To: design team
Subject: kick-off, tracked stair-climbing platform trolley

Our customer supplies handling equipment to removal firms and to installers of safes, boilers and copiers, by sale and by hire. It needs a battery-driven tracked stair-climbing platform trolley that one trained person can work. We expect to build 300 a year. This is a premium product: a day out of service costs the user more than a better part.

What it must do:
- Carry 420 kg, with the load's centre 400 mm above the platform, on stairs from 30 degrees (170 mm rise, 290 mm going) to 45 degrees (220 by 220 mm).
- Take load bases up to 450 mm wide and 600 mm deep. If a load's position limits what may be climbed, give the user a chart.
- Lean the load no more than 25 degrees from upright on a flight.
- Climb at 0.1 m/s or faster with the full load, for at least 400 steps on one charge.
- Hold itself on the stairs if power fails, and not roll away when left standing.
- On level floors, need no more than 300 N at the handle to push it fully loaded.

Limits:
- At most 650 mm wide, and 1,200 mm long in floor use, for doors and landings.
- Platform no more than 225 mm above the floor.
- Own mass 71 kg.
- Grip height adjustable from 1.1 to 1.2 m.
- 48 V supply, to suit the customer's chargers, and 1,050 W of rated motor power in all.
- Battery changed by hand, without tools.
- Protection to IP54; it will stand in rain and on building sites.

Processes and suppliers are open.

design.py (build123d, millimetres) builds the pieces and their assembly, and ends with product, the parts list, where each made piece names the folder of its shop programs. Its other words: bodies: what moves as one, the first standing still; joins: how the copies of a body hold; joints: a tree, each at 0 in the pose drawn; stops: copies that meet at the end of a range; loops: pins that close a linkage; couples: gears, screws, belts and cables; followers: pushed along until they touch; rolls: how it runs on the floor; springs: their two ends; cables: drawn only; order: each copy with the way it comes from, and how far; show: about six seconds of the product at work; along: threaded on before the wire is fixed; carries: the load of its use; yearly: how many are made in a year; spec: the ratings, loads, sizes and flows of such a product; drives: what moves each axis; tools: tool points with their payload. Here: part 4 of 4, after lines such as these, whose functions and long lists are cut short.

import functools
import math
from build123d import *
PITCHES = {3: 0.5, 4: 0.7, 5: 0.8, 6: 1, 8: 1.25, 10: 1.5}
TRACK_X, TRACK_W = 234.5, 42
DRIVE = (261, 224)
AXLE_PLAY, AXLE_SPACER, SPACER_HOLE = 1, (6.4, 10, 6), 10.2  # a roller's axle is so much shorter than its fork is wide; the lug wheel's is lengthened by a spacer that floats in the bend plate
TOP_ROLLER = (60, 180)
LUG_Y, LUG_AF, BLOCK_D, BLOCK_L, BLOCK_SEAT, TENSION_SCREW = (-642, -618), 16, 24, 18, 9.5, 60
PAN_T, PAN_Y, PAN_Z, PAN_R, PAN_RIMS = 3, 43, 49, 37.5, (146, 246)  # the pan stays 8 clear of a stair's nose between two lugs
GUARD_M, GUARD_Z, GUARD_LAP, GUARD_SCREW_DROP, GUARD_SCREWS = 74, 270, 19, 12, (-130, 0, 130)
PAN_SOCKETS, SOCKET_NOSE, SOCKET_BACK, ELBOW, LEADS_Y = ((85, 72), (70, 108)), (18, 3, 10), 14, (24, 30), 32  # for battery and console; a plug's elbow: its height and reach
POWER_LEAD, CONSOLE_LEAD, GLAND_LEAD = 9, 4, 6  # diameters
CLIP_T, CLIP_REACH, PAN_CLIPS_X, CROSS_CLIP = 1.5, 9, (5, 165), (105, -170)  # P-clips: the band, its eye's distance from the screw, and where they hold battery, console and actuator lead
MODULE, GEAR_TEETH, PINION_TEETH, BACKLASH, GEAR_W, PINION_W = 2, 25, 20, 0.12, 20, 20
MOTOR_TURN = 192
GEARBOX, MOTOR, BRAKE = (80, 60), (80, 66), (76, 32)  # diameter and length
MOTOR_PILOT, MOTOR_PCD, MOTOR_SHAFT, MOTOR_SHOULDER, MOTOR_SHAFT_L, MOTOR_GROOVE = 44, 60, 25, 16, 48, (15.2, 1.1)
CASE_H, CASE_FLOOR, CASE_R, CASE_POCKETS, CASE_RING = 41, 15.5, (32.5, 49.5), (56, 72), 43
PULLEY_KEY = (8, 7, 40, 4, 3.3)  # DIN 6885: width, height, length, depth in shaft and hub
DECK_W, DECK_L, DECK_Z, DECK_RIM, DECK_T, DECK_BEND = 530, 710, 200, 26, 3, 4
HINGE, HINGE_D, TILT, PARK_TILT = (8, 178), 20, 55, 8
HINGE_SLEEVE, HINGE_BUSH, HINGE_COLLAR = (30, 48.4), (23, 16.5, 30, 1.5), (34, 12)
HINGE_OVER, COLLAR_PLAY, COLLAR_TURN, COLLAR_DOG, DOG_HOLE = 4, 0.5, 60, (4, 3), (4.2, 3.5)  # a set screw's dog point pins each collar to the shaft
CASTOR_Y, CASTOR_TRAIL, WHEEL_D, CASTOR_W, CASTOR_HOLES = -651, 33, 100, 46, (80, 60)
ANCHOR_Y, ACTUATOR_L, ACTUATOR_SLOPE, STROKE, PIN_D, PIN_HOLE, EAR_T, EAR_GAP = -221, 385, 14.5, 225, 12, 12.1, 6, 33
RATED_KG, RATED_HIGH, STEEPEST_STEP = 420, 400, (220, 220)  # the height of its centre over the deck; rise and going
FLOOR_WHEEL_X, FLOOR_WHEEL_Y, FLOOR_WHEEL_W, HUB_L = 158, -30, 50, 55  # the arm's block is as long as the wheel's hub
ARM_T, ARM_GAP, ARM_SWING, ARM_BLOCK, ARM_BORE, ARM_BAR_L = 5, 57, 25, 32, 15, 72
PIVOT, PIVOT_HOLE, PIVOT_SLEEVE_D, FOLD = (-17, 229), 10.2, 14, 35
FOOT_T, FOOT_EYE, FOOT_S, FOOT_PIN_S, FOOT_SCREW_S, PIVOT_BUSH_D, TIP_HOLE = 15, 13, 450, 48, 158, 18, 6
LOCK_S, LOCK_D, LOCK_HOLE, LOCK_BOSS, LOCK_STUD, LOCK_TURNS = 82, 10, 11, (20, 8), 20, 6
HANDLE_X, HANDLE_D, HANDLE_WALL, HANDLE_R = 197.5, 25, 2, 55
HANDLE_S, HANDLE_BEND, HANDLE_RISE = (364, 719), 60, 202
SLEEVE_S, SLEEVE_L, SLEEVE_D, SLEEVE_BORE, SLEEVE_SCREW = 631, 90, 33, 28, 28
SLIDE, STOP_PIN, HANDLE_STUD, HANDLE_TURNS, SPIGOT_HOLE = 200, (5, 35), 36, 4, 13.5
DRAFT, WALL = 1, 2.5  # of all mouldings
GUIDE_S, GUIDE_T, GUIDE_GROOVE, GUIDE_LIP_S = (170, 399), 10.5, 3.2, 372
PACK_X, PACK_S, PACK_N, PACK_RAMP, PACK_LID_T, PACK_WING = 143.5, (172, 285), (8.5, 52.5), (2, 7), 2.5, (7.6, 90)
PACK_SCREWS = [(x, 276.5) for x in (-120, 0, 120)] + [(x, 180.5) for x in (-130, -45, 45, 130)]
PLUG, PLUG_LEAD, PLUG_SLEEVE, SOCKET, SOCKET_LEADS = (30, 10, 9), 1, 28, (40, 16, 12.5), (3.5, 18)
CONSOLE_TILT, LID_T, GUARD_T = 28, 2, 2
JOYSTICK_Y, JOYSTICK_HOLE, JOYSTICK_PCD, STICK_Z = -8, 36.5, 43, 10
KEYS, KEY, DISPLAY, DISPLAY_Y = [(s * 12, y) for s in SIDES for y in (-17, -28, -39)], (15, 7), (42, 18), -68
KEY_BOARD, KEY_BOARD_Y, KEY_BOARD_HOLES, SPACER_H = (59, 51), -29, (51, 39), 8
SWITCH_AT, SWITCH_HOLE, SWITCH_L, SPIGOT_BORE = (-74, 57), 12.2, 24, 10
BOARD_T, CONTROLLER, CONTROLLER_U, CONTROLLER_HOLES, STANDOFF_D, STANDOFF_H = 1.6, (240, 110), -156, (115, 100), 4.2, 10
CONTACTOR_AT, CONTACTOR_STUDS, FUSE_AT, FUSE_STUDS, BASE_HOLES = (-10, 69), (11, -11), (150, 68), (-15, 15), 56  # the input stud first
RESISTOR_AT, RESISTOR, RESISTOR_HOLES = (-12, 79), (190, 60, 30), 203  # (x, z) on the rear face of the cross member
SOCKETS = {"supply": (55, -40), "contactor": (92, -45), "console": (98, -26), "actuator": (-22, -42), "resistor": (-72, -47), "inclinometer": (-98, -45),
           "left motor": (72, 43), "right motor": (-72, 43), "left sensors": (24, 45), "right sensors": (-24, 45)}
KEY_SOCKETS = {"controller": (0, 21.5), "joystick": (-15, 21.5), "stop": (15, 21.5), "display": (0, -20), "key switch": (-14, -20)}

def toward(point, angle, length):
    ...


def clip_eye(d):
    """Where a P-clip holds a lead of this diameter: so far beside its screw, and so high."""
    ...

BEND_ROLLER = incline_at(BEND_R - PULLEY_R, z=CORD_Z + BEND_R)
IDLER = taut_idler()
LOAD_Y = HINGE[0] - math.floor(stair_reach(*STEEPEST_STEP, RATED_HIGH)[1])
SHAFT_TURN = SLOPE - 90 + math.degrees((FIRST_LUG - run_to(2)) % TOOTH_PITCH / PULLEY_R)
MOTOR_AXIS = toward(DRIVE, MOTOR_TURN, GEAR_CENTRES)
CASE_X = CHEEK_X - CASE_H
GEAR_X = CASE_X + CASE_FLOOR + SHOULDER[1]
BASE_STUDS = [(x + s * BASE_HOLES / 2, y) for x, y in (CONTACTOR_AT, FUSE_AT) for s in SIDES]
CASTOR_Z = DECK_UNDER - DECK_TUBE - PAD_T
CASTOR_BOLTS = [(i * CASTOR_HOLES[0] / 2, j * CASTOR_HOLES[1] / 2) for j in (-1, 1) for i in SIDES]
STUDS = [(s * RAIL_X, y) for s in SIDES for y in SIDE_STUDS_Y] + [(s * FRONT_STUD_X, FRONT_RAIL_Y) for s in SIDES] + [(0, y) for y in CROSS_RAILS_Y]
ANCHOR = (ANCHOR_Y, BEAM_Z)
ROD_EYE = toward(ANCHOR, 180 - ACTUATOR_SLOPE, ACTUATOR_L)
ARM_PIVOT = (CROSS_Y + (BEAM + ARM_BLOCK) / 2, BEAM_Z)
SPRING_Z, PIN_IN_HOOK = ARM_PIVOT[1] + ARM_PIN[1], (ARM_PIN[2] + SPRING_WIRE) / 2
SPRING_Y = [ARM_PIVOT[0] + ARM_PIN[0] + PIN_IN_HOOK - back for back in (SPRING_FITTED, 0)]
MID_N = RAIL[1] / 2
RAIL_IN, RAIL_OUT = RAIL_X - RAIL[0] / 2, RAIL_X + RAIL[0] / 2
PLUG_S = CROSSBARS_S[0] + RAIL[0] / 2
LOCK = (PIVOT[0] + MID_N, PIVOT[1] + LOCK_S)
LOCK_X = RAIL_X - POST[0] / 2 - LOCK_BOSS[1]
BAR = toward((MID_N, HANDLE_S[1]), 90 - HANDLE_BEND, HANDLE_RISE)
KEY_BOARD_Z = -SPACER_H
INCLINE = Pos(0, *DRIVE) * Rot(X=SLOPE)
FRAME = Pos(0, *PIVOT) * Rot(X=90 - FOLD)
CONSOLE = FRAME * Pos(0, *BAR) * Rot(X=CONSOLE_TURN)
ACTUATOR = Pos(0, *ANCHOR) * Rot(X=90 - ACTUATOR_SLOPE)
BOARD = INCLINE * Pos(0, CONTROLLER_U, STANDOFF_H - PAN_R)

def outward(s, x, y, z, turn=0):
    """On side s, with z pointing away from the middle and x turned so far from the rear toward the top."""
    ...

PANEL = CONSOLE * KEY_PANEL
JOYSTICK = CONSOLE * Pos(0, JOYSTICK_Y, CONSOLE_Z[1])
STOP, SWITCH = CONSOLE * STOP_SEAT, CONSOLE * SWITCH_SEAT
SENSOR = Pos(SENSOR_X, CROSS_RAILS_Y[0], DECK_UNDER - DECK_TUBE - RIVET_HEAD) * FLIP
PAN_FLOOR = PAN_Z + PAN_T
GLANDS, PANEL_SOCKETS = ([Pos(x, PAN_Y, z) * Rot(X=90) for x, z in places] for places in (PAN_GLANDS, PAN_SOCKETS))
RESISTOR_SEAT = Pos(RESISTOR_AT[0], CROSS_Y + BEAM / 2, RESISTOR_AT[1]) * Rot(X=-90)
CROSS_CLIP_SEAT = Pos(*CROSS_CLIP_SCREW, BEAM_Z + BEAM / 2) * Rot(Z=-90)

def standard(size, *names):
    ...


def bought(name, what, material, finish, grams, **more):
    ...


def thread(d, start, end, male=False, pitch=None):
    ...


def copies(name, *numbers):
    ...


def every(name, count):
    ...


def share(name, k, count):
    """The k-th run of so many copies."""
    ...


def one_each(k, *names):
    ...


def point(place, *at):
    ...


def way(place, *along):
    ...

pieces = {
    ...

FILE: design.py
    **bought("Journal clip", "shaft circlip DIN 471 15 x 1, groove 14.3 x 1.1", "spring steel", "blackened spring steel", 0.7, flexible=True),
    **bought("Deck stud", "weld stud M6 x 12, ISO 13918 PT, AlMg3", "aluminium 5052-H32", "aluminium", 0.9, threads=[thread(6, (0, 0, 2), (0, 0, 12), True)]),
    **bought("Deck nut", "serrated flange nut M6, class 8, zinc plated, DIN 6923", "zinc steel", "zinc steel", 3.8, threads=[thread(6, (0, 0, 0), (0, 0, 6))]),
    **bought("Collar screw", "set screw with dog point ISO 4028 M6 x 10, 45H", "steel", "blackened steel", 1.4, threads=[thread(6, (0, 0, 0), (0, 0, (HINGE_D - HINGE_COLLAR[0]) / 2), True)]),
    **bought("Pulley key", "parallel key DIN6885 A {} x {} x {}, steel C45".format(*PULLEY_KEY), "steel C45", "bright steel", 16.6),
    # the ball bearings are sealed (2RS), and the others run in the gear case's grease; machine screws without a locknut are set with medium thread locker
    **standard("BEARING 6002", "Roller bearing inner", "Roller bearing outer"),
    **standard("BEARING 6203", "Drive bearing inner", "Drive bearing outer", "Idler bearing inner", "Idler bearing outer"),
    **standard("ISO7380 M3x6", "Board screw", "Joystick screw", "Key board screw"),
    **standard("ISO7380 M3x8", "Lid screw"),
    **standard("ISO7380 M4x8", "Liner screw"),
    **standard("ISO7380 M4x12", "Hood screw", "Skin screw", "Guard screw"),
    **standard("ISO7380 M4x16", "Sensor screw"),
    **standard("STUD M4x12", "Base stud", "Clip stud"),
    **standard("ISO7380 M5x10", "Resistor screw", "Actuator clip screw"),
    **standard("ISO7380 M6x16", "Outer roller screw"),
    **standard("ISO7380 M6x30", "Sleeve screw"),
    **standard("ISO7380 M8x16", "Foot screw"),
    **standard("ISO10642 M4x16", "Long strip screw", "Short strip screw"),
    **standard("ISO10642 M4x12", "Plug screw"),
    **standard("ISO10511 M4", "Plug nut", "Base nut", "Clip nut"),
    **standard("ISO10642 M6x16", "Drive plate screw", "Inner roller screw"),
    **standard("ISO7380 M5x12", "Clamp screw"),
    **standard("ISO4762 M6x16", "Motor screw"),
    **standard("ISO10642 M6x20", "Case screw"),
    **standard("ISO4762 M8x25", "Block screw"),
    **standard(f"ISO4026 M8x{TENSION_SCREW}", "Tension screw"),
    **standard("ISO4017 M8x12", "Castor bolt"),
    **standard("ISO4017 M10x50", "Pivot bolt"),
    **standard("ISO7089 M10", "Pivot washer"),
    **standard("ISO4032 M8", "Tension nut"),
    **standard("ISO7040 M10", "Pivot nut"),
    **standard("ISO2338 8x20", "Foot pin"),
    **standard("ISO2338 8x16", "Plate dowel"),
    **standard("ISO2338 6x14", "Case dowel"),
    **standard("ISO2338 5x35", "Stop pin"),
    **standard("TAPPING 4.8x9.5", "Guide screw", "Stop screw", "Clip screw", "Saddle screw"),
    **standard("WOOD 3x12", "Battery screw"),
    **standard("INSERT M5x8", "Insert"),
    **standard(f"STANDOFF M3x{STANDOFF_H}", "Standoff"),
    **standard(f"STANDOFF M3x{SPACER_H}", "Lid standoff"),
}

HANDS = ((1, 1, "left"), (2, -1, "right"))  # copy, side, name
ACROSS, RAISING = [1, 0, 0], [-1, 0, 0]
ALONG_RAILS, ABOVE_INCLINE = way(FRAME, 0, 0, 1), way(INCLINE, 0, 0, 1)

bodies = {
    "chassis": ["Belly pan-1"],
    "deck": ["Deck sheet-1", "Deck front rail-1", "Deck nose bar-1", "Castor pad-1", "Castor band-1", "Castor plate-1", "Deck inclinometer-1", "Actuator pin-2", "Circlip-2",
             *every("Deck stud", len(STUDS)), *every("Deck nut", len(STUDS)), *every("Outrigger", 6), *copies("Rivet nut", 23, 24),
             *[c for n in ("Deck rib", "Hinge bush", "Castor bolt", "Pivot washer") for c in every(n, 4)],
             *[c for n in ("Deck side rail", "Deck cross rail", "Side rail cap", "Front rail cap", "Rod ear", "Hinge sleeve", "Post", "Lock boss") for c in every(n, 2)],
             *[c for n in ("Pusher", "Sensor screw", "Pivot bolt", "Pivot nut", "Pivot sleeve") for c in every(n, 2)]],
    "frame": [*one_each(1, "Lower crossbar", "Upper crossbar", "Strap", "Battery plug", "Battery buffer", "Cable clip", "Clip screw", "Battery case", "Battery lid", "Vent membrane", "Cell block", "Battery socket"),
              *every("Battery screw", len(PACK_SCREWS)),
              *[c for n in ("Pivot bush", "Sleeve liner", "Crush sleeve", "Sleeve screw", "Guide screw") for c in every(n, 4)],
              *[c for n in ("Frame rail", "Rail foot", "Foot pin", "Foot screw", "Rail cap", "Handle sleeve", "Stop screw", "Battery guide", "Plug screw", "Plug nut") for c in every(n, 2)]],
    "handle": [*one_each(1, "Handle", "Console shell", "Console lid", "Console seal", "Left console guard", "Right console guard", "Joystick base", "Key mat", "Display", "Key board"),
               *one_each(1, "Stop button body", "Stop button head", "Stop button nut", "Key switch body", "Key switch key", "Key switch nut", "Hook"), *every("Lid screw", 4), *every("Lid standoff", 8),
               *[c for n in ("Stop pin", "Grip", "Saddle clip", "Saddle screw") for c in every(n, 2)], *[c for n in ("Insert", "Clamp screw", "Joystick screw", "Key board screw") for c in every(n, 4)]],
    "joystick": ["Joystick lever-1"],
    "actuator": ["Actuator housing-1"],
    "actuator rod": ["Actuator rod-1"],
    "castor fork": ["Castor fork-1"],
    "castor wheel": ["Castor wheel-1"],
}


def hinge(name, on, at, axis=ACROSS, moves=None, **more):
    return {"name": name, "type": "hinge", "on": on, "moves": moves or name, "at": list(at), "axis": axis, **more}


HANDLE_FREE = {f"{hand} handle knob": 360 * HANDLE_TURNS for _, _, hand in HANDS}
joints = [
    hinge("tilt", "chassis", (0, *HINGE), RAISING, "deck", range=[0, TILT]),
    hinge("actuator swing", "chassis", (0, *ANCHOR), RAISING, "actuator", range=[0, 65]),
    {"name": "stroke", "type": "slide", "on": "actuator", "moves": "actuator rod", "at": [0, *ANCHOR], "axis": way(ACTUATOR, 0, 0, 1), "range": [0, STROKE]},
    hinge("fold", "deck", (0, *PIVOT), RAISING, "frame", range=[0, 90 - FOLD]),
    {"name": "handle slide", "type": "slide", "on": "frame", "moves": "handle", "at": point(FRAME, HANDLE_X, MID_N, SLEEVE_S), "axis": ALONG_RAILS, "range": [0, SLIDE], "after": HANDLE_FREE,
     "holds_by": ["Handle knob-1", "Handle-1"]},  # it is set only at its five index holes
    {"name": "joystick", "type": "ball", "on": "handle", "moves": "joystick", "at": point(JOYSTICK, 0, 0, STICK_Z), "axis": way(JOYSTICK, 0, 0, 1), "range": [-12, 12], "holds_by": ["Joystick base-1", "Joystick lever-1"]},
    hinge("castor swivel", "deck", (0, CASTOR_Y, CASTOR_Z), [0, 0, 1], "castor fork"),
    hinge("castor wheel", "castor fork", (0, CASTOR_Y + CASTOR_TRAIL, WHEEL_D / 2)),
]
joins, couples, drives, followers, springs = [], [], [], [], []
stops = [
    {"joint": "fold", "at": 0, "between": ["Frame rail-1", "Post-1"]},
    {"joint": "fold", "at": 90 - FOLD, "between": ["Frame rail-1", "Post-1"]},
    {"joint": "handle slide", "at": 0, "between": ["Stop pin-1", "Stop screw-1"]},
    {"joint": "handle slide", "at": SLIDE, "between": ["Stop pin-1", "Sleeve liner-2"]},
]


def join(how, piece, *others):
    joins.extend([piece, other, how] for other in others)


def beam_nuts(k):
    """The rivet nuts of a track beam: two outside, one inside, five below."""
    return [*share("Rivet nut", k, 3), *copies("Rivet nut", *range(5 * k + 2, 5 * k + 7))]


def incline_nuts(k):
    """The rivet nuts of an incline beam: two below, one outside."""
    return copies("Rivet nut", 15 + 2 * k, 16 + 2 * k, 20 + k)


for k, s, hand in HANDS:
    bend, top, side_plate = 2 * k - 1, 2 * k, f"{hand.title()} cheek-1"
    bodies |= {
        f"{hand} drive": one_each(k, "Drive shaft", "Pulley", "Pulley key", "Shaft spacer", "Gear bearing inner", "Drive bearing inner"),
        f"{hand} pinion": one_each(k, "Output shaft", "Pinion", "Pinion clip"),
        f"{hand} idler": [f"Idler-{k}", *share("Idler bearing outer", k, 2)],
        f"{hand} bend roller": [f"Roller-{k}", *share("Roller bearing outer", bend, 2)],
        f"{hand} top roller": [f"Lug wheel-{k}", *share("Roller bearing outer", top, 2)],
        f"{hand} wheel arm": [*[c for n in ("Arm plate", "Arm journal", "Journal clip") for c in share(n, k, 2)], *one_each(k, "Arm stud", "Arm pin", "Wheel bush")],
        f"{hand} floor wheel": [f"Floor wheel-{k}"],
        f"{hand} lock knob": [f"Lock knob-{k}"],
        f"{hand} handle knob": [f"Handle knob-{k}"],
    }
    joints += [
        hinge(f"{hand} drive", "chassis", (s * TRACK_X, *DRIVE)),
        hinge(f"{hand} pinion", "chassis", (s * GEAR_X, *MOTOR_AXIS)),
        hinge(f"{hand} idler", "chassis", (s * TRACK_X, *IDLER)),
        hinge(f"{hand} bend roller", "chassis", (s * TRACK_X, *BEND_ROLLER)),
        hinge(f"{hand} top roller", "chassis", (s * TRACK_X, *TOP_ROLLER)),
        hinge(f"{hand} wheel arm", "chassis", (s * FLOOR_WHEEL_X, *ARM_PIVOT), range=[0, ARM_SWING]),
        hinge(f"{hand} floor wheel", f"{hand} wheel arm", (s * FLOOR_WHEEL_X, FLOOR_WHEEL_Y, WHEEL_D / 2)),
        {"name": f"{hand} lock knob", "type": "screw", "on": "deck", "moves": f"{hand} lock knob", "at": [s * LOCK_X, *LOCK], "axis": [-s, 0, 0], "pitch": PITCHES[LOCK_D], "range": [-360 * LOCK_TURNS, 3600],
         "after": {"fold": 90 - FOLD}, "comes_out": True},
        {"name": f"{hand} handle knob", "type": "screw", "on": "frame", "moves": f"{hand} handle knob", "at": point(FRAME, s * RAIL_IN, MID_N, SLEEVE_S), "axis": [-s, 0, 0], "pitch": PITCHES[8],
         "range": [0, 3600], "comes_out": True},
    ]
    couples += [
        {"follows": f"{hand} pinion", "drive": f"{hand} drive", "ratio": -GEAR_TEETH / PINION_TEETH, "between": one_each(k, "Pinion", "Drive shaft")},
        {"follows": f"{hand} idler", "drive": f"{hand} drive", "between": one_each(k, "Idler", "Pulley"), "belt": f"Track-{k}"},
        {"follows": f"{hand} bend roller", "drive": f"{hand} drive", "between": one_each(k, "Roller", "Pulley"), "belt": f"Track-{k}"},
        {"follows": f"{hand} top roller", "drive": f"{hand} drive", "between": one_each(k, "Lug wheel", "Pulley"), "belt": f"Track-{k}", "crossed": True},
    ]
    # the wheels clear the lugs at 4.2 degrees of tilt, and stand 21 above them from 7.3 degrees
    followers.append({"joint": f"{hand} wheel arm", "between": one_each(k, "Arm stud", "Pusher"), "toward": 1})
    springs.append({"copy": f"Arm spring-{k}", "from": ["chassis", [s * FLOOR_WHEEL_X, SPRING_Y[0], SPRING_Z]], "to": [f"{hand} wheel arm", [s * FLOOR_WHEEL_X, SPRING_Y[1], SPRING_Z]]})
    stops.append({"joint": f"{hand} wheel arm", "at": ARM_SWING, "between": [f"Arm plate-{bend}", "Cross member-1"]})
    # 90 N m from the gearbox, times 1.25 by the spur pair: 2.7 kN of pull a track at 0.13 m/s, where 420 kg on 45 degrees ask 2.1 kN on nylon-faced teeth
    # at the peak the teeth press with 7.2 kN: the NJ203 takes 6.2 kN of its static 14.3, the 6203 3.3 of 4.75, the needle bearing 4.8 of 9.5, and the gearbox 2.4
    drives.append({"joint": f"{hand} drive", "by": one_each(k, "Gearbox", "Output shaft"), "rated": 110, "peak": 170, "speed": 180, "brake": True})
    join("weld", f"Track beam-{k}", "Cross member-1", side_plate, f"Bend plate-{k}", *share("Tension plate", k, 2))
    join("weld", f"Incline beam-{k}", side_plate, *one_each(k, "Bend plate", "Beam block"))
    join("weld", side_plate, "Belly pan-1", f"Axle seat-{top}")
    join("weld", f"Bend plate-{k}", f"Axle seat-{bend}")
    join("weld", "Cross member-1", *one_each(k, "Anchor ear", "Arm block"), *share("Spring lug", k, 2))
    join("weld", f"Arm pin-{k + 2}", *share("Spring lug", k, 2))
    join("weld", f"{hand.title()} track hood-1", f"Track skirt-{k}")
    join("weld", f"{hand.title()} cheek top-1", *one_each(k, "Cheek skin", "Cheek liner"))
    join("weld", f"Deck side rail-{k}", "Deck front rail-1", *every("Deck cross rail", 2), *every("Deck rib", 4), *share("Outrigger", k, 3), *one_each(k, "Hinge sleeve", "Post", "Pusher"))
    join("weld", "Deck front rail-1", f"Rod ear-{k}")
    join("weld", f"Post-{k}", f"Lock boss-{k}")
    join("weld", f"Frame rail-{k}", "Lower crossbar-1", "Upper crossbar-1", "Strap-1")  # TIG
    for j, roller in ((bend, "Roller"), (top, "Lug wheel")):
        join("weld", f"Tension plate-{j}", f"Tension lug-{j}")
        join("weld", f"Arm plate-{j}", *one_each(k, "Arm stud", "Arm pin"))
        join("press", f"Arm plate-{bend}", f"Arm journal-{j}")
        join("snap", f"Arm journal-{j}", f"Journal clip-{j}")
        join("press", f"{roller}-{k}", *share("Roller bearing outer", j, 2))
        join("press", f"Roller axle-{j}", *share("Roller bearing inner", j, 2))
    join("press", f"Idler-{k}", *share("Idler bearing outer", k, 2))
    join("press", f"Idler axle-{k}", *share("Idler bearing inner", k, 2))
    join("press", f"Drive shaft-{k}", *one_each(k, "Gear bearing inner", "Drive bearing inner"))
    join("press", f"Needle sleeve-{k}", side_plate, f"Needle bearing-{k}")
    join("press", f"Gear case-{k}", *share("Case dowel", k, 2))
    join("press", f"Beam block-{k}", *share("Plate dowel", k, 2))
    join("crimp", f"Track beam-{k}", *beam_nuts(k))
    join("crimp", f"Incline beam-{k}", *incline_nuts(k))
    join("press", side_plate, f"Shaft seal-{k}")
    join("snap", f"Output shaft-{k}", f"Pinion clip-{k}")
    join("press", f"Hinge sleeve-{k}", *share("Hinge bush", k, 2))
    join("press", f"Rail foot-{k}", f"Foot pin-{k}", *share("Pivot bush", k, 2))
    join("press", f"Handle sleeve-{k}", *share("Sleeve liner", k, 2))
    join("press", f"Frame rail-{k}", f"Rail cap-{k}")
    join("press", f"Deck side rail-{k}", f"Side rail cap-{k}")
    join("press", "Deck front rail-1", f"Front rail cap-{k}")
    join("press", "Handle-1", *one_each(k, "Stop pin", "Grip"))
    join("clamp", "Handle-1", f"Saddle clip-{k}")
    join("snap", f"Actuator pin-{k}", f"Circlip-{k}")
join("weld", "Castor pad-1", "Deck front rail-1", "Castor band-1")
join("weld", "Deck front rail-1", "Deck nose bar-1")
join("weld", "Deck sheet-1", *every("Deck stud", len(STUDS)))  # capacitor discharge
join("press", "Anchor ear-1", "Actuator pin-1")
join("press", "Rod ear-1", "Actuator pin-2")
join("press", "Belly pan-1", *every("Standoff", 6), *every("Base stud", len(BASE_STUDS)), *every("Clip stud", 2))
join("crimp", "Belly pan-1", *every("Closed rivet nut", 6))
join("crimp", "Deck cross rail-1", *copies("Rivet nut", 23, 24))
join("glue", "Belly pan-1", *every("Lap seal", 2))
join("glue", "Motor guard-1", "Left edge seal-1", "Right edge seal-1")
join("snap", "Motor guard-1", *every("Hole plug", 4))
join("press", "Console shell-1", *every("Insert", 4))  # set hot
join("press", "Console lid-1", *every("Lid standoff", 8))
join("weld", "Right console guard-1", "Hook-1")
join("glue", "Console lid-1", "Display-1", "Console seal-1")
join("glue", "Lower crossbar-1", "Battery buffer-1")
join("glue", "Battery lid-1", "Vent membrane-1")
join("glue", "Battery case-1", "Battery socket-1", "Battery lid-1")  # silicone sealant
join("snap", "Battery case-1", *every("Battery guide", 2))
# 10 kN on the closed deck's lever of 158 mm lift 420 kg from the deck's middle, which asks 1500 N m; its brake is a screw that locks itself
drives.append({"joint": "tilt", "by": ["Actuator housing-1", "Actuator rod-1"], "rated": 1580, "peak": 1920, "speed": 2.4, "brake": True})


def put(names, along, travel):
    return {"put": names.split(", ") if isinstance(names, str) else names, "from": list(along), "travel": travel}


def lead_in(names, *path):
    return {"put": names.split(", ") if isinstance(names, str) else names, "path": [list(move) for move in path]}


def group(name, first, *steps):
    return {"group": name, "steps": [{"put": [first]}, *steps]}


def on_axle(name, wheel, kind, k, s, *more):
    """A wheel with the k-th axle of its kind and two bearings; the first bearing is the inner one."""
    bearings = [[f"{kind} bearing {ring}-{j}" for ring in ("inner", "outer")] for j in (2 * k - 1, 2 * k)]
    return group(name, wheel, put(bearings[0], (-s, 0, 0), 20), put(f"{kind} axle-{k}", (s, 0, 0), 55), put(bearings[1], (s, 0, 0), 20), *more)


ABOVE, BELOW, AHEAD, BEHIND = (0, 0, 1), (0, 0, -1), (0, -1, 0), (0, 1, 0)
LEFT, RIGHT = (1, 0, 0), (-1, 0, 0)
BELOW_INCLINE, BEFORE_RAILS, DOWN_RAILS = way(INCLINE, 0, 0, -1), way(FRAME, 0, -1, 0), way(FRAME, 0, 0, -1)

# The chassis is welded up from its pan; the cross member goes in with its ears and blocks already reamed
order = [{"put": ["Belly pan-1"]}]

for k, s, hand in HANDS:
    out, into, outer, inner = (s, 0, 0), (-s, 0, 0), 2 * k - 1, 2 * k
    order += [put(f"{hand.title()} cheek-1", out, 20), put(f"Axle seat-{inner}", out, 20), group(f"{hand} incline beam", f"Incline beam-{k}", put(f"Beam block-{k}", way(INCLINE, 0, 1, 0), 55)),
              put(f"Track beam-{k}", out, 60), put(f"@{hand} incline beam", out, 60),
              group(f"{hand} bend plate", f"Bend plate-{k}", put(f"Axle seat-{outer}", into, 20)), put(f"@{hand} bend plate", out, 20)]
    for j, side in ((outer, out), (inner, into)):
        order += [put(f"Tension plate-{j}", side, 20), put(f"Tension lug-{j}", side, 20)]
order += [group("cross member", "Cross member-1", put(every("Anchor ear", 2), AHEAD, 20), put(every("Arm block", 2), BEHIND, 20),
                put(every("Spring lug", 4), ABOVE, 20), put("Arm pin-3", RIGHT, 60), put("Arm pin-4", LEFT, 60)), put("@cross member", ABOVE, 60)]

# Once it is coated, it gets its nuts, studs and dowels
for k, s, hand in HANDS:
    beam, slope = beam_nuts(k), incline_nuts(k)
    order += [put([*beam[:2], slope[2], *share("Plate dowel", k, 2)], (s, 0, 0), 20), put(beam[2:3], (-s, 0, 0), 20), put(beam[3:], BELOW, 20), put(slope[:2], BELOW_INCLINE, 20)]
order += [put([*copies("Closed rivet nut", 1, 2, 3), "Lap seal-1"], AHEAD, 20), put([*copies("Closed rivet nut", 4, 5, 6), "Lap seal-2", *every("Clip stud", 2)], BEHIND, 20),
          put(every("Base stud", len(BASE_STUDS)), BELOW, 20)]

# Electrics, drives and tracks
for k, s, hand in HANDS:
    order += [on_axle(f"{hand} bend roller", f"Roller-{k}", "Roller", 2 * k - 1, s), lead_in(f"@{hand} bend roller", (s * AXLE_PLAY / 2, 0, 0), (0, 0, -80)),
              put(f"Inner roller screw-{2 * k - 1}", (-s, 0, 0), 20)]
order += [put(every("Long wear strip", 2), BELOW, 20), put(every("Long strip screw", 10), BELOW, 20),
          put(every("Short wear strip", 2), BELOW_INCLINE, 20), put(every("Short strip screw", 4), BELOW_INCLINE, 20),
          put(every("Standoff", 6), ABOVE_INCLINE, 20), put("Controller board-1", ABOVE_INCLINE, 120), put(every("Board screw", 6), ABOVE_INCLINE, 20),
          lead_in("Contactor-1, Fuse holder-1", (0, 0, 20), (0, 13, 0), (0, 0, 110)), put(every("Base nut", len(BASE_STUDS)), ABOVE, 20),
          put([*every("Cable gland", 3), "Power socket-1", "Console socket-1"], AHEAD, 20), put(every("Gland nut", 5), BEHIND, SOCKET_BACK),
          put("Power clip-1, Cable clip-2", AHEAD, 15), put(every("Clip nut", 2), AHEAD, 15)]
for k, s, hand in HANDS:
    out, into, outer, inner = (s, 0, 0), (-s, 0, 0), 2 * k - 1, 2 * k
    order += [
        group(f"{hand} gearmotor", f"Gearbox-{k}", put(f"Output shaft-{k}", out, 30), put(f"Motor-{k}", into, 10), put(f"Brake-{k}", into, 10), put(f"Gear case-{k}", out, 45),
              put(share("Motor screw", k, 4), out, 45), put(f"Pinion-{k}", out, 35), put(f"Pinion clip-{k}", out, 15), put([f"Wave washer-{k}", *share("Case dowel", k, 2)], out, 45)),
        lead_in(f"@{hand} gearmotor", (-s * (MOTOR_SHAFT_L - CASE_H + 1), 0, 0), (0, 0, 120)), put(share("Case screw", k, 4), out, 25),
        group(f"{hand} needle bearing", f"Needle sleeve-{k}", put(f"Needle bearing-{k}", out, 15)), put(f"@{hand} needle bearing", out, 65),
        # both bearings are pressed on at the bench, with the shaft's other end on the anvil
        group(f"{hand} shaft", f"Drive shaft-{k}", put(one_each(k, "Gear bearing inner", "Gear bearing outer"), into, 15),
              put(f"Shaft seal-{k}", out, 70), put(f"Pulley key-{k}", (0, *toward((0, 0), SHAFT_TURN, 1)), 10), put(f"Pulley-{k}", out, 60), put(f"Shaft spacer-{k}", out, 20),
              put(one_each(k, "Drive bearing inner", "Drive bearing outer"), out, 15)),
        put(f"@{hand} shaft", out, 60),  # a setting fork between pulley and seal pushes the seal home, stops on the cheek, and is drawn out to the rear
        on_axle(f"{hand} idler", f"Idler-{k}", "Idler", k, s, put(f"Shaft spacer-{outer + 2}", into, 10), put(f"Shaft spacer-{inner + 2}", out, 10)), put(f"@{hand} idler", AHEAD, 100),
        {"put": [f"Track-{k}"], "in_place": "wound"},  # an endless loop, slipped on from the side while it is slack
        on_axle(f"{hand} top roller", f"Lug wheel-{k}", "Roller", inner, s), lead_in(f"@{hand} top roller", (s * AXLE_PLAY / 2, 0, 0), (0, 0, 80)),
        put(f"Inner roller screw-{inner}", into, 20), put(f"Axle spacer-{k}", out, 10), put(f"Outer roller screw-{k}", out, 20),
        put(f"Drive plate-{k}", out, 20), put(share("Drive plate screw", k, 2), out, 20),
    ]
    for j, side in ((outer, out), (inner, into)):
        order += [put(f"Tension block-{j}", side, 20), lead_in(f"Block screw-{j}", (40 * side[0], 0, 0), (0, -100, 0)), put(f"Tension nut-{j}", side, 20), put(f"Tension screw-{j}", BEHIND, 75)]

# Wheel arms; the braking resistor then closes the way of their journals
for k, s, hand in HANDS:
    out, into, pivot, axle_pin = (s, 0, 0), (-s, 0, 0), 2 * k - 1, 2 * k
    order += [group(f"{hand} wheel arm", f"Arm plate-{2 * k - 1}", put(one_each(k, "Arm stud", "Arm pin"), out, 15), put(f"Arm plate-{2 * k}", out, 15),
                    put(one_each(k, "Floor wheel", "Wheel bush"), BEHIND, 80), put(f"Arm journal-{axle_pin}", into, 80), put(f"Journal clip-{axle_pin}", out, 6)),
              put(f"Arm spring-{k}", BEHIND, 20),  # the arm's pin then goes into the spring's other hook, and stretches it
              lead_in(f"@{hand} wheel arm", (0, 10, 0), (0, 0, 120)), put(f"Arm journal-{pivot}", into, 80), put(f"Journal clip-{pivot}", out, 6)]
order += [put("Braking resistor-1", BEHIND, 20), put(every("Resistor screw", 2), BEHIND, 30), put("Actuator clip-1", ABOVE, 15), put("Actuator clip screw-1", ABOVE, 15)]

# Guard and hoods
order += [group("guard", "Motor guard-1", put(every("Hole plug", 4), ABOVE_INCLINE, 20), put("Left edge seal-1", LEFT, 10), put("Right edge seal-1", RIGHT, 10)),
          lead_in("@guard", (0, 0, GUARD_LAP + 1), (0, 18, 0), (0, 0, 140)), put(copies("Guard screw", 1, 2, 3), AHEAD, 15), put(copies("Guard screw", 4, 5, 6), BEHIND, 15)]
for k, s, hand in HANDS:
    out, into = (s, 0, 0), (-s, 0, 0)
    order += [group(f"{hand} cheek hood", f"{hand.title()} cheek top-1", put(f"Cheek skin-{k}", out, 10), put(f"Cheek liner-{k}", into, 10)), put(f"@{hand} cheek hood", ABOVE_INCLINE, 160),
              put(f"Skin screw-{k}", out, 15), put(f"Liner screw-{k}", into, 20),
              group(f"{hand} hood", f"{hand.title()} track hood-1", put(f"Track skirt-{k}", into, 10)), put(f"@{hand} hood", ABOVE, 130),
              put(share("Hood screw", k, 3)[:2], out, 15), put(share("Hood screw", k, 3)[2:], into, 15)]

# Deck: the rod's ears are welded to the front rail and reamed first
deck = [put(every("Rod ear", 2), BEHIND, 20), put(every("Deck side rail", 2), BEHIND, 20), put([*every("Deck cross rail", 2), *every("Deck rib", 4), *every("Outrigger", 6), "Deck nose bar-1"], ABOVE, 50),
        put("Castor pad-1", BELOW, 20), put("Castor band-1", BELOW, 30), put(every("Post", 2), ABOVE, 20), put(every("Pusher", 2), BELOW, 20)]
for k, s, hand in HANDS:
    deck += [put(f"Hinge sleeve-{k}", (s, 0, 0), 60), put(f"Lock boss-{k}", (-s, 0, 0), 20)]
for k, s, hand in HANDS:
    out, into, outer, inner = (s, 0, 0), (-s, 0, 0), 2 * k - 1, 2 * k
    deck += [put(f"Hinge bush-{outer}", out, 20), put(f"Hinge bush-{inner}", into, 20), put(f"Side rail cap-{k}", BEHIND, 15), put(f"Front rail cap-{k}", out, 15)]
deck += [put(copies("Rivet nut", 23, 24), BELOW, 15), put("Deck inclinometer-1", BELOW, 20), put(every("Sensor screw", 2), BELOW, 20)]
order += [group("deck", "Deck front rail-1", *deck), put("@deck", ABOVE, 220), put(every("Hinge collar", 2), ABOVE, 60), put("Hinge shaft-1", LEFT, 480),
          put(every("Collar screw", 2), (0, *toward((0, 0), COLLAR_TURN, 1)), 15),
          group("deck sheet", "Deck sheet-1", put(every("Deck stud", len(STUDS)), BELOW, 15)), lead_in("@deck sheet", (0, 0, 30), (0, -80, 0), (0, 0, 120)), put(every("Deck nut", len(STUDS)), BELOW, 170),
          lead_in("Actuator housing-1, Actuator rod-1", (0, 0, -200)), put(every("Actuator pin", 2), LEFT, 55), put(every("Circlip", 2), RIGHT, 10),
          put("Castor plate-1, Castor fork-1, Castor wheel-1", BELOW, 30), *[lead_in(f"Castor bolt-{k}", (0, 0, -26), (x, 0, 0), (0, 0, -140)) for k, (x, _) in enumerate(CASTOR_BOLTS, 1)]]

# Load frame, handle, console and battery
UNDER_CONSOLE, UNDER_PANEL = way(CONSOLE, 0, 0, -1), way(PANEL, 0, 0, -1)
frame = [put("Lower crossbar-1, Upper crossbar-1, Strap-1", RIGHT, 20), put("Frame rail-2", RIGHT, 20), put(every("Rail cap", 2), ALONG_RAILS, 15), put("Battery plug-1", ALONG_RAILS, 35), put("Battery buffer-1", ALONG_RAILS, 15),
         put(every("Plug screw", 2), ALONG_RAILS, 35), put(every("Plug nut", 2), DOWN_RAILS, 25)]
for k, s, hand in HANDS:
    out, into = (s, 0, 0), (-s, 0, 0)
    frame += [group(f"{hand} foot", f"Rail foot-{k}", put(f"Pivot bush-{2 * k - 1}", out, 10), put(f"Pivot bush-{2 * k}", into, 10)), put(f"@{hand} foot", DOWN_RAILS, FOOT_S),
              group(f"{hand} sleeve", f"Handle sleeve-{k}", put(f"Sleeve liner-{2 * k - 1}", ALONG_RAILS, 15), put(f"Sleeve liner-{2 * k}", DOWN_RAILS, 15)), put(f"@{hand} sleeve", out, 25),
              put(one_each(k, "Foot pin", "Foot screw", "Stop screw"), out, 25), put(share("Crush sleeve", k, 2), into, 25), put(share("Sleeve screw", k, 2), into, 35),
              put(f"Battery guide-{k}", into, 20), put(share("Guide screw", k, 2), into, 20)]
frame += [put("Cable clip-1", LEFT, 20), put("Clip screw-1", LEFT, 15),
          group("handle", "Handle-1", {"put": ["Grip-1"], "along": "Handle-1"}, {"put": ["Grip-2"], "along": "Handle-1"}), put("@handle", ALONG_RAILS, 320)]
for k, s, hand in HANDS:
    frame += [put(f"Stop pin-{k}", (s, 0, 0), 40), put(f"Handle knob-{k}", (-s, 0, 0), 45)]
order += [
    group("frame", "Frame rail-1", *frame), {**put("@frame", ABOVE, 120), "turn": {"at": [0, *PIVOT], "axis": RAISING, "angle": 90 - FOLD}},
    *[step for k, s, _ in HANDS for step in (put(f"Pivot sleeve-{k}", (s, 0, 0), 35), put(f"Pivot washer-{2 * k - 1}", (s, 0, 0), 10), put(f"Pivot bolt-{k}", (s, 0, 0), 55),
                                               put(f"Pivot washer-{2 * k}", (-s, 0, 0), 25), put(one_each(k, "Pivot nut", "Lock knob"), (-s, 0, 0), 25))],
    group("console lid", "Console lid-1", put(every("Lid standoff", 3), way(CONSOLE, 0, 0, 1), 12), put(copies("Lid standoff", 4, 5, 6, 7, 8), way(PANEL, 0, 0, 1), 12),
          put("Joystick base-1, Joystick lever-1", way(CONSOLE, 0, 0, 1), 35), put(every("Joystick screw", 4), UNDER_CONSOLE, 10),
          put("Key mat-1, Display-1", UNDER_PANEL, 12), put("Key board-1", UNDER_PANEL, 10), put(every("Key board screw", 4), UNDER_PANEL, 10), put("Console seal-1", UNDER_CONSOLE, 60)),
    group("console", "Console shell-1", put(every("Insert", 4), UNDER_CONSOLE, 12), put("Stop button body-1, Stop button head-1", way(STOP, 0, 0, 1), 40),
          put("Stop button nut-1", way(STOP, 0, 0, -1), 35), put("Key switch body-1, Key switch key-1", way(SWITCH, 0, 0, 1), 30), put("Key switch nut-1", way(SWITCH, 0, 0, -1), SWITCH_L),
          put("@console lid", way(CONSOLE, 0, 0, 1), 70), put(every("Lid screw", 3), UNDER_CONSOLE, 70), put("Lid screw-4", UNDER_PANEL, 30)),
    group("console guard", "Right console guard-1", put("Hook-1", RIGHT, 10)), put("@console guard", way(CONSOLE, 0, 0, 1), 20), put("Left console guard-1", way(CONSOLE, 0, 0, 1), 20),
    put("@console", way(CONSOLE, 0, 0, 1), 90), put(every("Saddle clip", 2), UNDER_CONSOLE, 30), put([*every("Clamp screw", 4), *every("Saddle screw", 2)], UNDER_CONSOLE, 70),
    group("battery lid", "Battery lid-1", put("Vent membrane-1", way(FRAME, 0, 1, 0), 10)),
    group("battery", "Battery case-1", put("Battery socket-1", DOWN_RAILS, 20), put("Cell block-1", BEFORE_RAILS, 50),
          put("@battery lid", BEFORE_RAILS, 15), put(every("Battery screw", len(PACK_SCREWS)), BEFORE_RAILS, 15)),
    put("Power plug-1, Console plug-1", AHEAD, 15), lead_in("@battery", way(FRAME, 0, 0, GUIDE_S[1] - PACK_S[0] + 4), way(FRAME, 0, 60, 0)),
]


def on(body, place, *points):
    return [(body, (place * Pos(*p)).position) for p in points]


def cable(d, colour, *runs, radius=None):
    """A lead laid through corners, each rounded to 3.3 diameters."""
    corners = [c for run in runs for c in run]
    headings = [(b[1] - a[1]).normalized() for a, b in zip(corners, corners[1:])]
    marks = [(*corners[0], headings[0])]
    for (body, at), before, after in zip(corners[1:], headings, headings[1:]):
        reach = (radius or 3.3 * d) * math.tan(math.radians(before.get_angle(after)) / 2)
        marks += [(body, at - before * reach, before), (body, at + after * reach, after)] if reach > 0.5 else [(body, at, after)]
    marks.append((*corners[-1], headings[-1]))
    return {"d": d, "finish": f"{colour} rubber", "through": [[body, [round(v, 2) for v in at], [round(v, 4) for v in along]] for body, at, along in marks]}


def fixed(*points):
    return on("chassis", Location(), *points)


def to_socket(name, rise=45, aside=0):
    x, u = SOCKETS[name]
    return on("chassis", BOARD, (x + aside, u, rise), (x + aside, u, BOARD_T))


def through_gland(k, outside, inside):
    return on("chassis", GLANDS[k], (0, 0, outside), (0, 0, -inside))


def to_plug(k, d, x, side):
    """From x along the pan's front, through a clip, and into a plug whose elbow points to this side."""
    (at, z), (high, reach), clipped = PAN_SOCKETS[k], ELBOW, PAN_Y - clip_eye(d)[1]
    return fixed(*[(*p, z) for p in ((x, clipped), (at + side * (reach + 34), clipped), (at + side * (reach + 12), PAN_Y - high), (at + side * reach, PAN_Y - high))])


def behind_socket(k, aside=0):
    return on("chassis", PANEL_SOCKETS[k], (aside, 0, -SOCKET_BACK), (aside, 0, -SOCKET_BACK - 21))


def key_socket(name, drop, aside=0):
    x, y = KEY_SOCKETS[name]
    return on("handle", PANEL * Pos(x + aside, KEY_BOARD_Y + y, KEY_BOARD_Z - BOARD_T), (0, 0, -drop), (0, 0, 0))


def spiral(turns, s0, s1):
    """The coiled part of the console lead, which pays out the handle's slide."""
    turn = [(90 * k, s0 + (s1 - s0) * k / (4 * turns)) for k in range(4 * turns + 1)]
    return [("handle" if k < 2 * turns else "frame", (FRAME * Pos(*toward((HANDLE_X, MID_N + 12), 270 + a, 24), s)).position) for k, (a, s) in enumerate(turn)]


FUSE_POSTS, CONTACTOR_POSTS = ([(x + s, y, PAN_FLOOR + high) for s in studs] for (x, y), studs, high in ((FUSE_AT, FUSE_STUDS, 32), (CONTACTOR_AT, CONTACTOR_STUDS, 54)))
over = lambda p, z: (*p[:2], z)

# Rails
#   48 V, 40 A: cell block > blade connector > battery lead (2 x 4 mm2 in one polyurethane sheath) > power plug > 40 A fuse > contactor > controller's supply plug
#     420 kg ask 14 A on 35 degrees and 16 A on 45, and 25 A only with every drive at its rating: a charge to 53.3 V (4.1 V a cell) climbs about 540 steps
#   48 V, 0.9 A: the 40 A fuse > contactor plug > 2 A fuse > key switch: with the key off, nothing draws from the pack
#   48 V, 0.7 A: key switch > stop button > the braking resistor's thermal switch: contactor coil, both brakes, the gate drivers' 12 V converter, and 470 ohm that precharge the bridges
#   12 V, 0.5 A: key switch > the logic's converter, for console and chopper;  5 V, 0.3 A: Hall sensors and inclinometer;  3.3 V, 0.1 A: processor and current amplifiers
#   5 V, 0.06 A: the key board's regulator, for joystick and display
# Drivers and inputs
#   left, right motor: a three-phase bridge each under vector control, 10 A rated and 16 A peak > motor lead (3 x 1.5 mm2)
#   left, right Hall sensors and brake (48 V 0.25 A, a low-side switch each, and a 30 V clamp that lets it bite in about 25 ms) > sensor lead (7 x 0.25 mm2)
#   actuator: H-bridge, 6 A, end switches in the unit > actuator lead (2 x 1 mm2)
#   braking resistor: a chopper closes at 54.25 V and opens at 53.7 V, between the charged pack and its limit of 54.6 V, and takes 290 W where a descent gives 260 W > resistor lead (4 x 0.75 mm2)
#     it lies in the open air on the cross member: three storeys warm it by 50 K, and its thermal switch stops the trolley after about nine
#   deck inclinometer: analogue input > its own lead; the chassis' inclinometer is on the controller board
#   joystick, keys and display: key board > RS-485 in the console lead (7 x 0.14 mm2) > console plug
#   contactor coil: a low-side switch > contactor plug
#   stop button and key switch: in series, through the console lead. Either opens the contactor, and cuts both brake coils and the gate drivers' supply, whatever the motors feed back
#     behind the stop button the drivers run on for 0.1 to 0.3 s from a capacitor, and short the windings until the brakes have bitten
cables = [
    *[cable(3, colour, on("frame", FRAME, *[(s * SOCKET_LEADS[1] / 2, MID_N, PACK_S[0] + SOCKET[2] + rise) for rise in (0, WALL + 1)])) for s, colour in ((1, "red"), (-1, "black"))],
    # held by its sleeve in the crossbar and by a clip on the pan, the battery lead passes behind the hinge shaft; its slack bows sideways, 40 clear of rail ends and wheels
    cable(POWER_LEAD, "dark blue", on("frame", FRAME, (0, MID_N, PLUG_S - PLUG_SLEEVE), (0, MID_N, 115), (-36, 22, 20)), fixed((-42, 25, 190)), to_plug(0, POWER_LEAD, -42, -1)),
    cable(4, "red", behind_socket(0, 4), fixed((100, 79, 116), over(FUSE_POSTS[0], 116), FUSE_POSTS[0])),
    cable(4, "black", behind_socket(0, -4), to_socket("supply", aside=3.6)),
    cable(4, "red", fixed(FUSE_POSTS[1], over(FUSE_POSTS[1], 135), over(CONTACTOR_POSTS[0], 135), CONTACTOR_POSTS[0])),
    cable(4, "red", fixed(CONTACTOR_POSTS[1], over(CONTACTOR_POSTS[1], 142)), to_socket("supply", aside=-3.6)),
    cable(2, "red", fixed(FUSE_POSTS[1], over(FUSE_POSTS[1], 104)), to_socket("contactor", 35, 3)),
    cable(3, "grey", fixed(*[(x, CONTACTOR_AT[1] + 12, z) for x, z in ((CONTACTOR_AT[0], PAN_FLOOR + 46), (CONTACTOR_AT[0], 150), (70, 150))]), to_socket("contactor", 35)),
    cable(GLAND_LEAD, "white", on("chassis", RESISTOR_SEAT, *[(-82, 0, RESISTOR[2] + out) for out in (0, 30)]), through_gland(2, 60, 42), to_socket("resistor", 38)),
    cable(CONSOLE_LEAD, "black", behind_socket(1), to_socket("console", 50)),
    *[cable(d, colour, on("chassis", outward(s, CASE_X, *MOTOR_AXIS, MOTOR_TURN), *[(MOTOR[0] / 2 + r, 0, z - GEARBOX[1] - MOTOR[1] / 2) for r in (8, 40)]), to_socket(f"{hand} {lead}", rise))
      for _, s, hand in HANDS for d, colour, z, lead, rise in ((6, "black", 0, "motor", 40), (4.5, "grey", -11, "sensors", 45))],
    # the actuator's lead takes up its swing ahead of a clip, which keeps it 20 from the braking resistor
    cable(GLAND_LEAD, "black", on("actuator", ACTUATOR, (60, 33, 47), (60, 74, 47)), fixed((CROSS_CLIP[0], -214, 150)),
          on("chassis", CROSS_CLIP_SEAT, *[(along, *clip_eye(GLAND_LEAD)) for along in (26, -75)]), through_gland(0, 60, 42), to_socket("actuator", 42)),
    # the inclinometer's lead hangs in a loop of 205, of which the raised deck asks 185
    cable(GLAND_LEAD, "grey", on("deck", SENSOR, (0, -17, 10), (0, -42, 10)), fixed((-30, -44, 105), (-60, -28, 62)), on("chassis", GLANDS[1], (0, 0, 48)), to_socket("inclinometer", 29)),
    cable(CONSOLE_LEAD, "black", key_socket("controller", 26)[::-1], on("handle", CONSOLE, (0, 0, 44), (0, 0, 0), (60, 0, 0)),
          on("handle", FRAME, (HANDLE_X - 16, *BAR), (HANDLE_X, *toward(BAR, 270 - HANDLE_BEND, 30)), (HANDLE_X, MID_N + 4, HANDLE_S[1]), (HANDLE_X, MID_N - 5.5, SLEEVE_S), (HANDLE_X, MID_N - 5.5, HANDLE_S[0] - 24)),
          spiral(6, 330, 270)[1:-1], on("frame", FRAME, (RAIL_OUT + 3.5, MID_N + 12.5, 250), (RAIL_OUT + 3.5, MID_N + 12.5, 180), (197, 36, 60)),
          fixed((197, LEADS_Y, HINGE[1] + 37)), to_plug(1, CONSOLE_LEAD, 197, 1)),
    cable(2.5, "grey", on("handle", JOYSTICK, (-12, 0, -26), (-12, 0, -36)), key_socket("joystick", 20)),
    *[cable(1.5, "red", on("handle", STOP, (x, 0, -34), (x, 0, -60)), key_socket("stop", 20, x / 3)) for x in (-4, 4)],
    *[cable(1.5, "red", on("handle", SWITCH, (0, y, -SWITCH_L), (0, y, -SWITCH_L - 12)), key_socket("key switch", 16, y / 2)) for y in (-2, 2)],
    cable(2, "grey", on("handle", PANEL, (0, DISPLAY_Y, -LID_T - 4), (0, DISPLAY_Y, -18)), key_socket("display", 7.4)),
]

product = {
    "name": "Tracked stair-climbing platform trolley",
    "yearly": 300,
    "pieces": pieces,
    "bodies": bodies,
    "joins": joins,
    "joints": joints,
    "stops": stops,
    "loops": [{"between": ["actuator rod", "deck"], "at": [0, *ROD_EYE], "axis": ACROSS}],
    "couples": couples,
    "followers": followers,
    "springs": springs,
    "drives": drives,
    # Load chart, by stair_reach. On stairs the load is strapped to the upright frame. Its centre lies between the nearest and the furthest distance from the hinge:
    #   rise x going   slope   most lean   nearest   furthest, with the centre 200   400   600 over the deck
    #   220 x 220      45      10           69                                 159   195   230
    #   200 x 200      45      10           46                                 184   219   254
    #   200 x 240      40      15          100                                 222   277   331
    #   190 x 270      35      20          143                                 264   336   408
    #   170 x 290      30      20          176                                 292   364   437
    # Steps of more than 340 from nose to nose are not climbed, and a load beyond the chart is for the floor. At the top nose the trolley stops at its balance while the deck closes.
    # The controller reads the load's moment from the actuator's current and its weight from the tracks'. It keeps the deck level, and leans it back only as far as brings the plumb line TIP_MARGIN
    # inside the lowest nose: with more lean the trolley would rock back over the bend at every step. It refuses a load outside the chart, and backs off if the chassis pitches past the stair's angle.
    "tools": [{"on": "Deck sheet-1", "at": [0, LOAD_Y, DECK_Z], "payload_kg": RATED_KG}],
    "carries": [{"on": ["Deck sheet-1"], "newtons": 4120}],
    # On level floors it is pushed by hand on its three wheels; ramps are driven on the tracks. It parks on the spring-braked tracks, from the console: a key raises the deck to PARK_TILT, which lifts
    # all three wheels, and the first lugs are down in 0.9 s. The controller does so by itself on a slope of over 2 degrees, after 10 s at rest, and before the pack is flat; only a held key closes the deck.
    "rolls": {"along": [0, 1, 0], "wheels": [["left floor wheel", "Floor wheel-1"], ["right floor wheel", "Floor wheel-2"], ["castor wheel", "Castor wheel-1"]]},
    "cables": cables,
    "order": order,
    "show": [
        {"move": {"fold": 90 - FOLD, **HANDLE_FREE}, "seconds": 1.2},
        {"move": {"handle slide": SLIDE, "left lock knob": -360 * LOCK_TURNS, "right lock knob": -360 * LOCK_TURNS}, "seconds": 0.8},
        {"move": {"roll": 300, "left handle knob": 0, "right handle knob": 0}, "seconds": 1},
        {"move": {"tilt": PARK_TILT}, "seconds": 0.5},
        {"move": {"tilt": TILT, "left drive": -360, "right drive": -360}, "seconds": 2},
        {"move": {"tilt": 0, "left drive": -720, "right drive": 0}, "seconds": 1.5},
    ],
    "spec": {"grams": 71000, "volts": 48, "watts": 1050, "ip": 54},
}
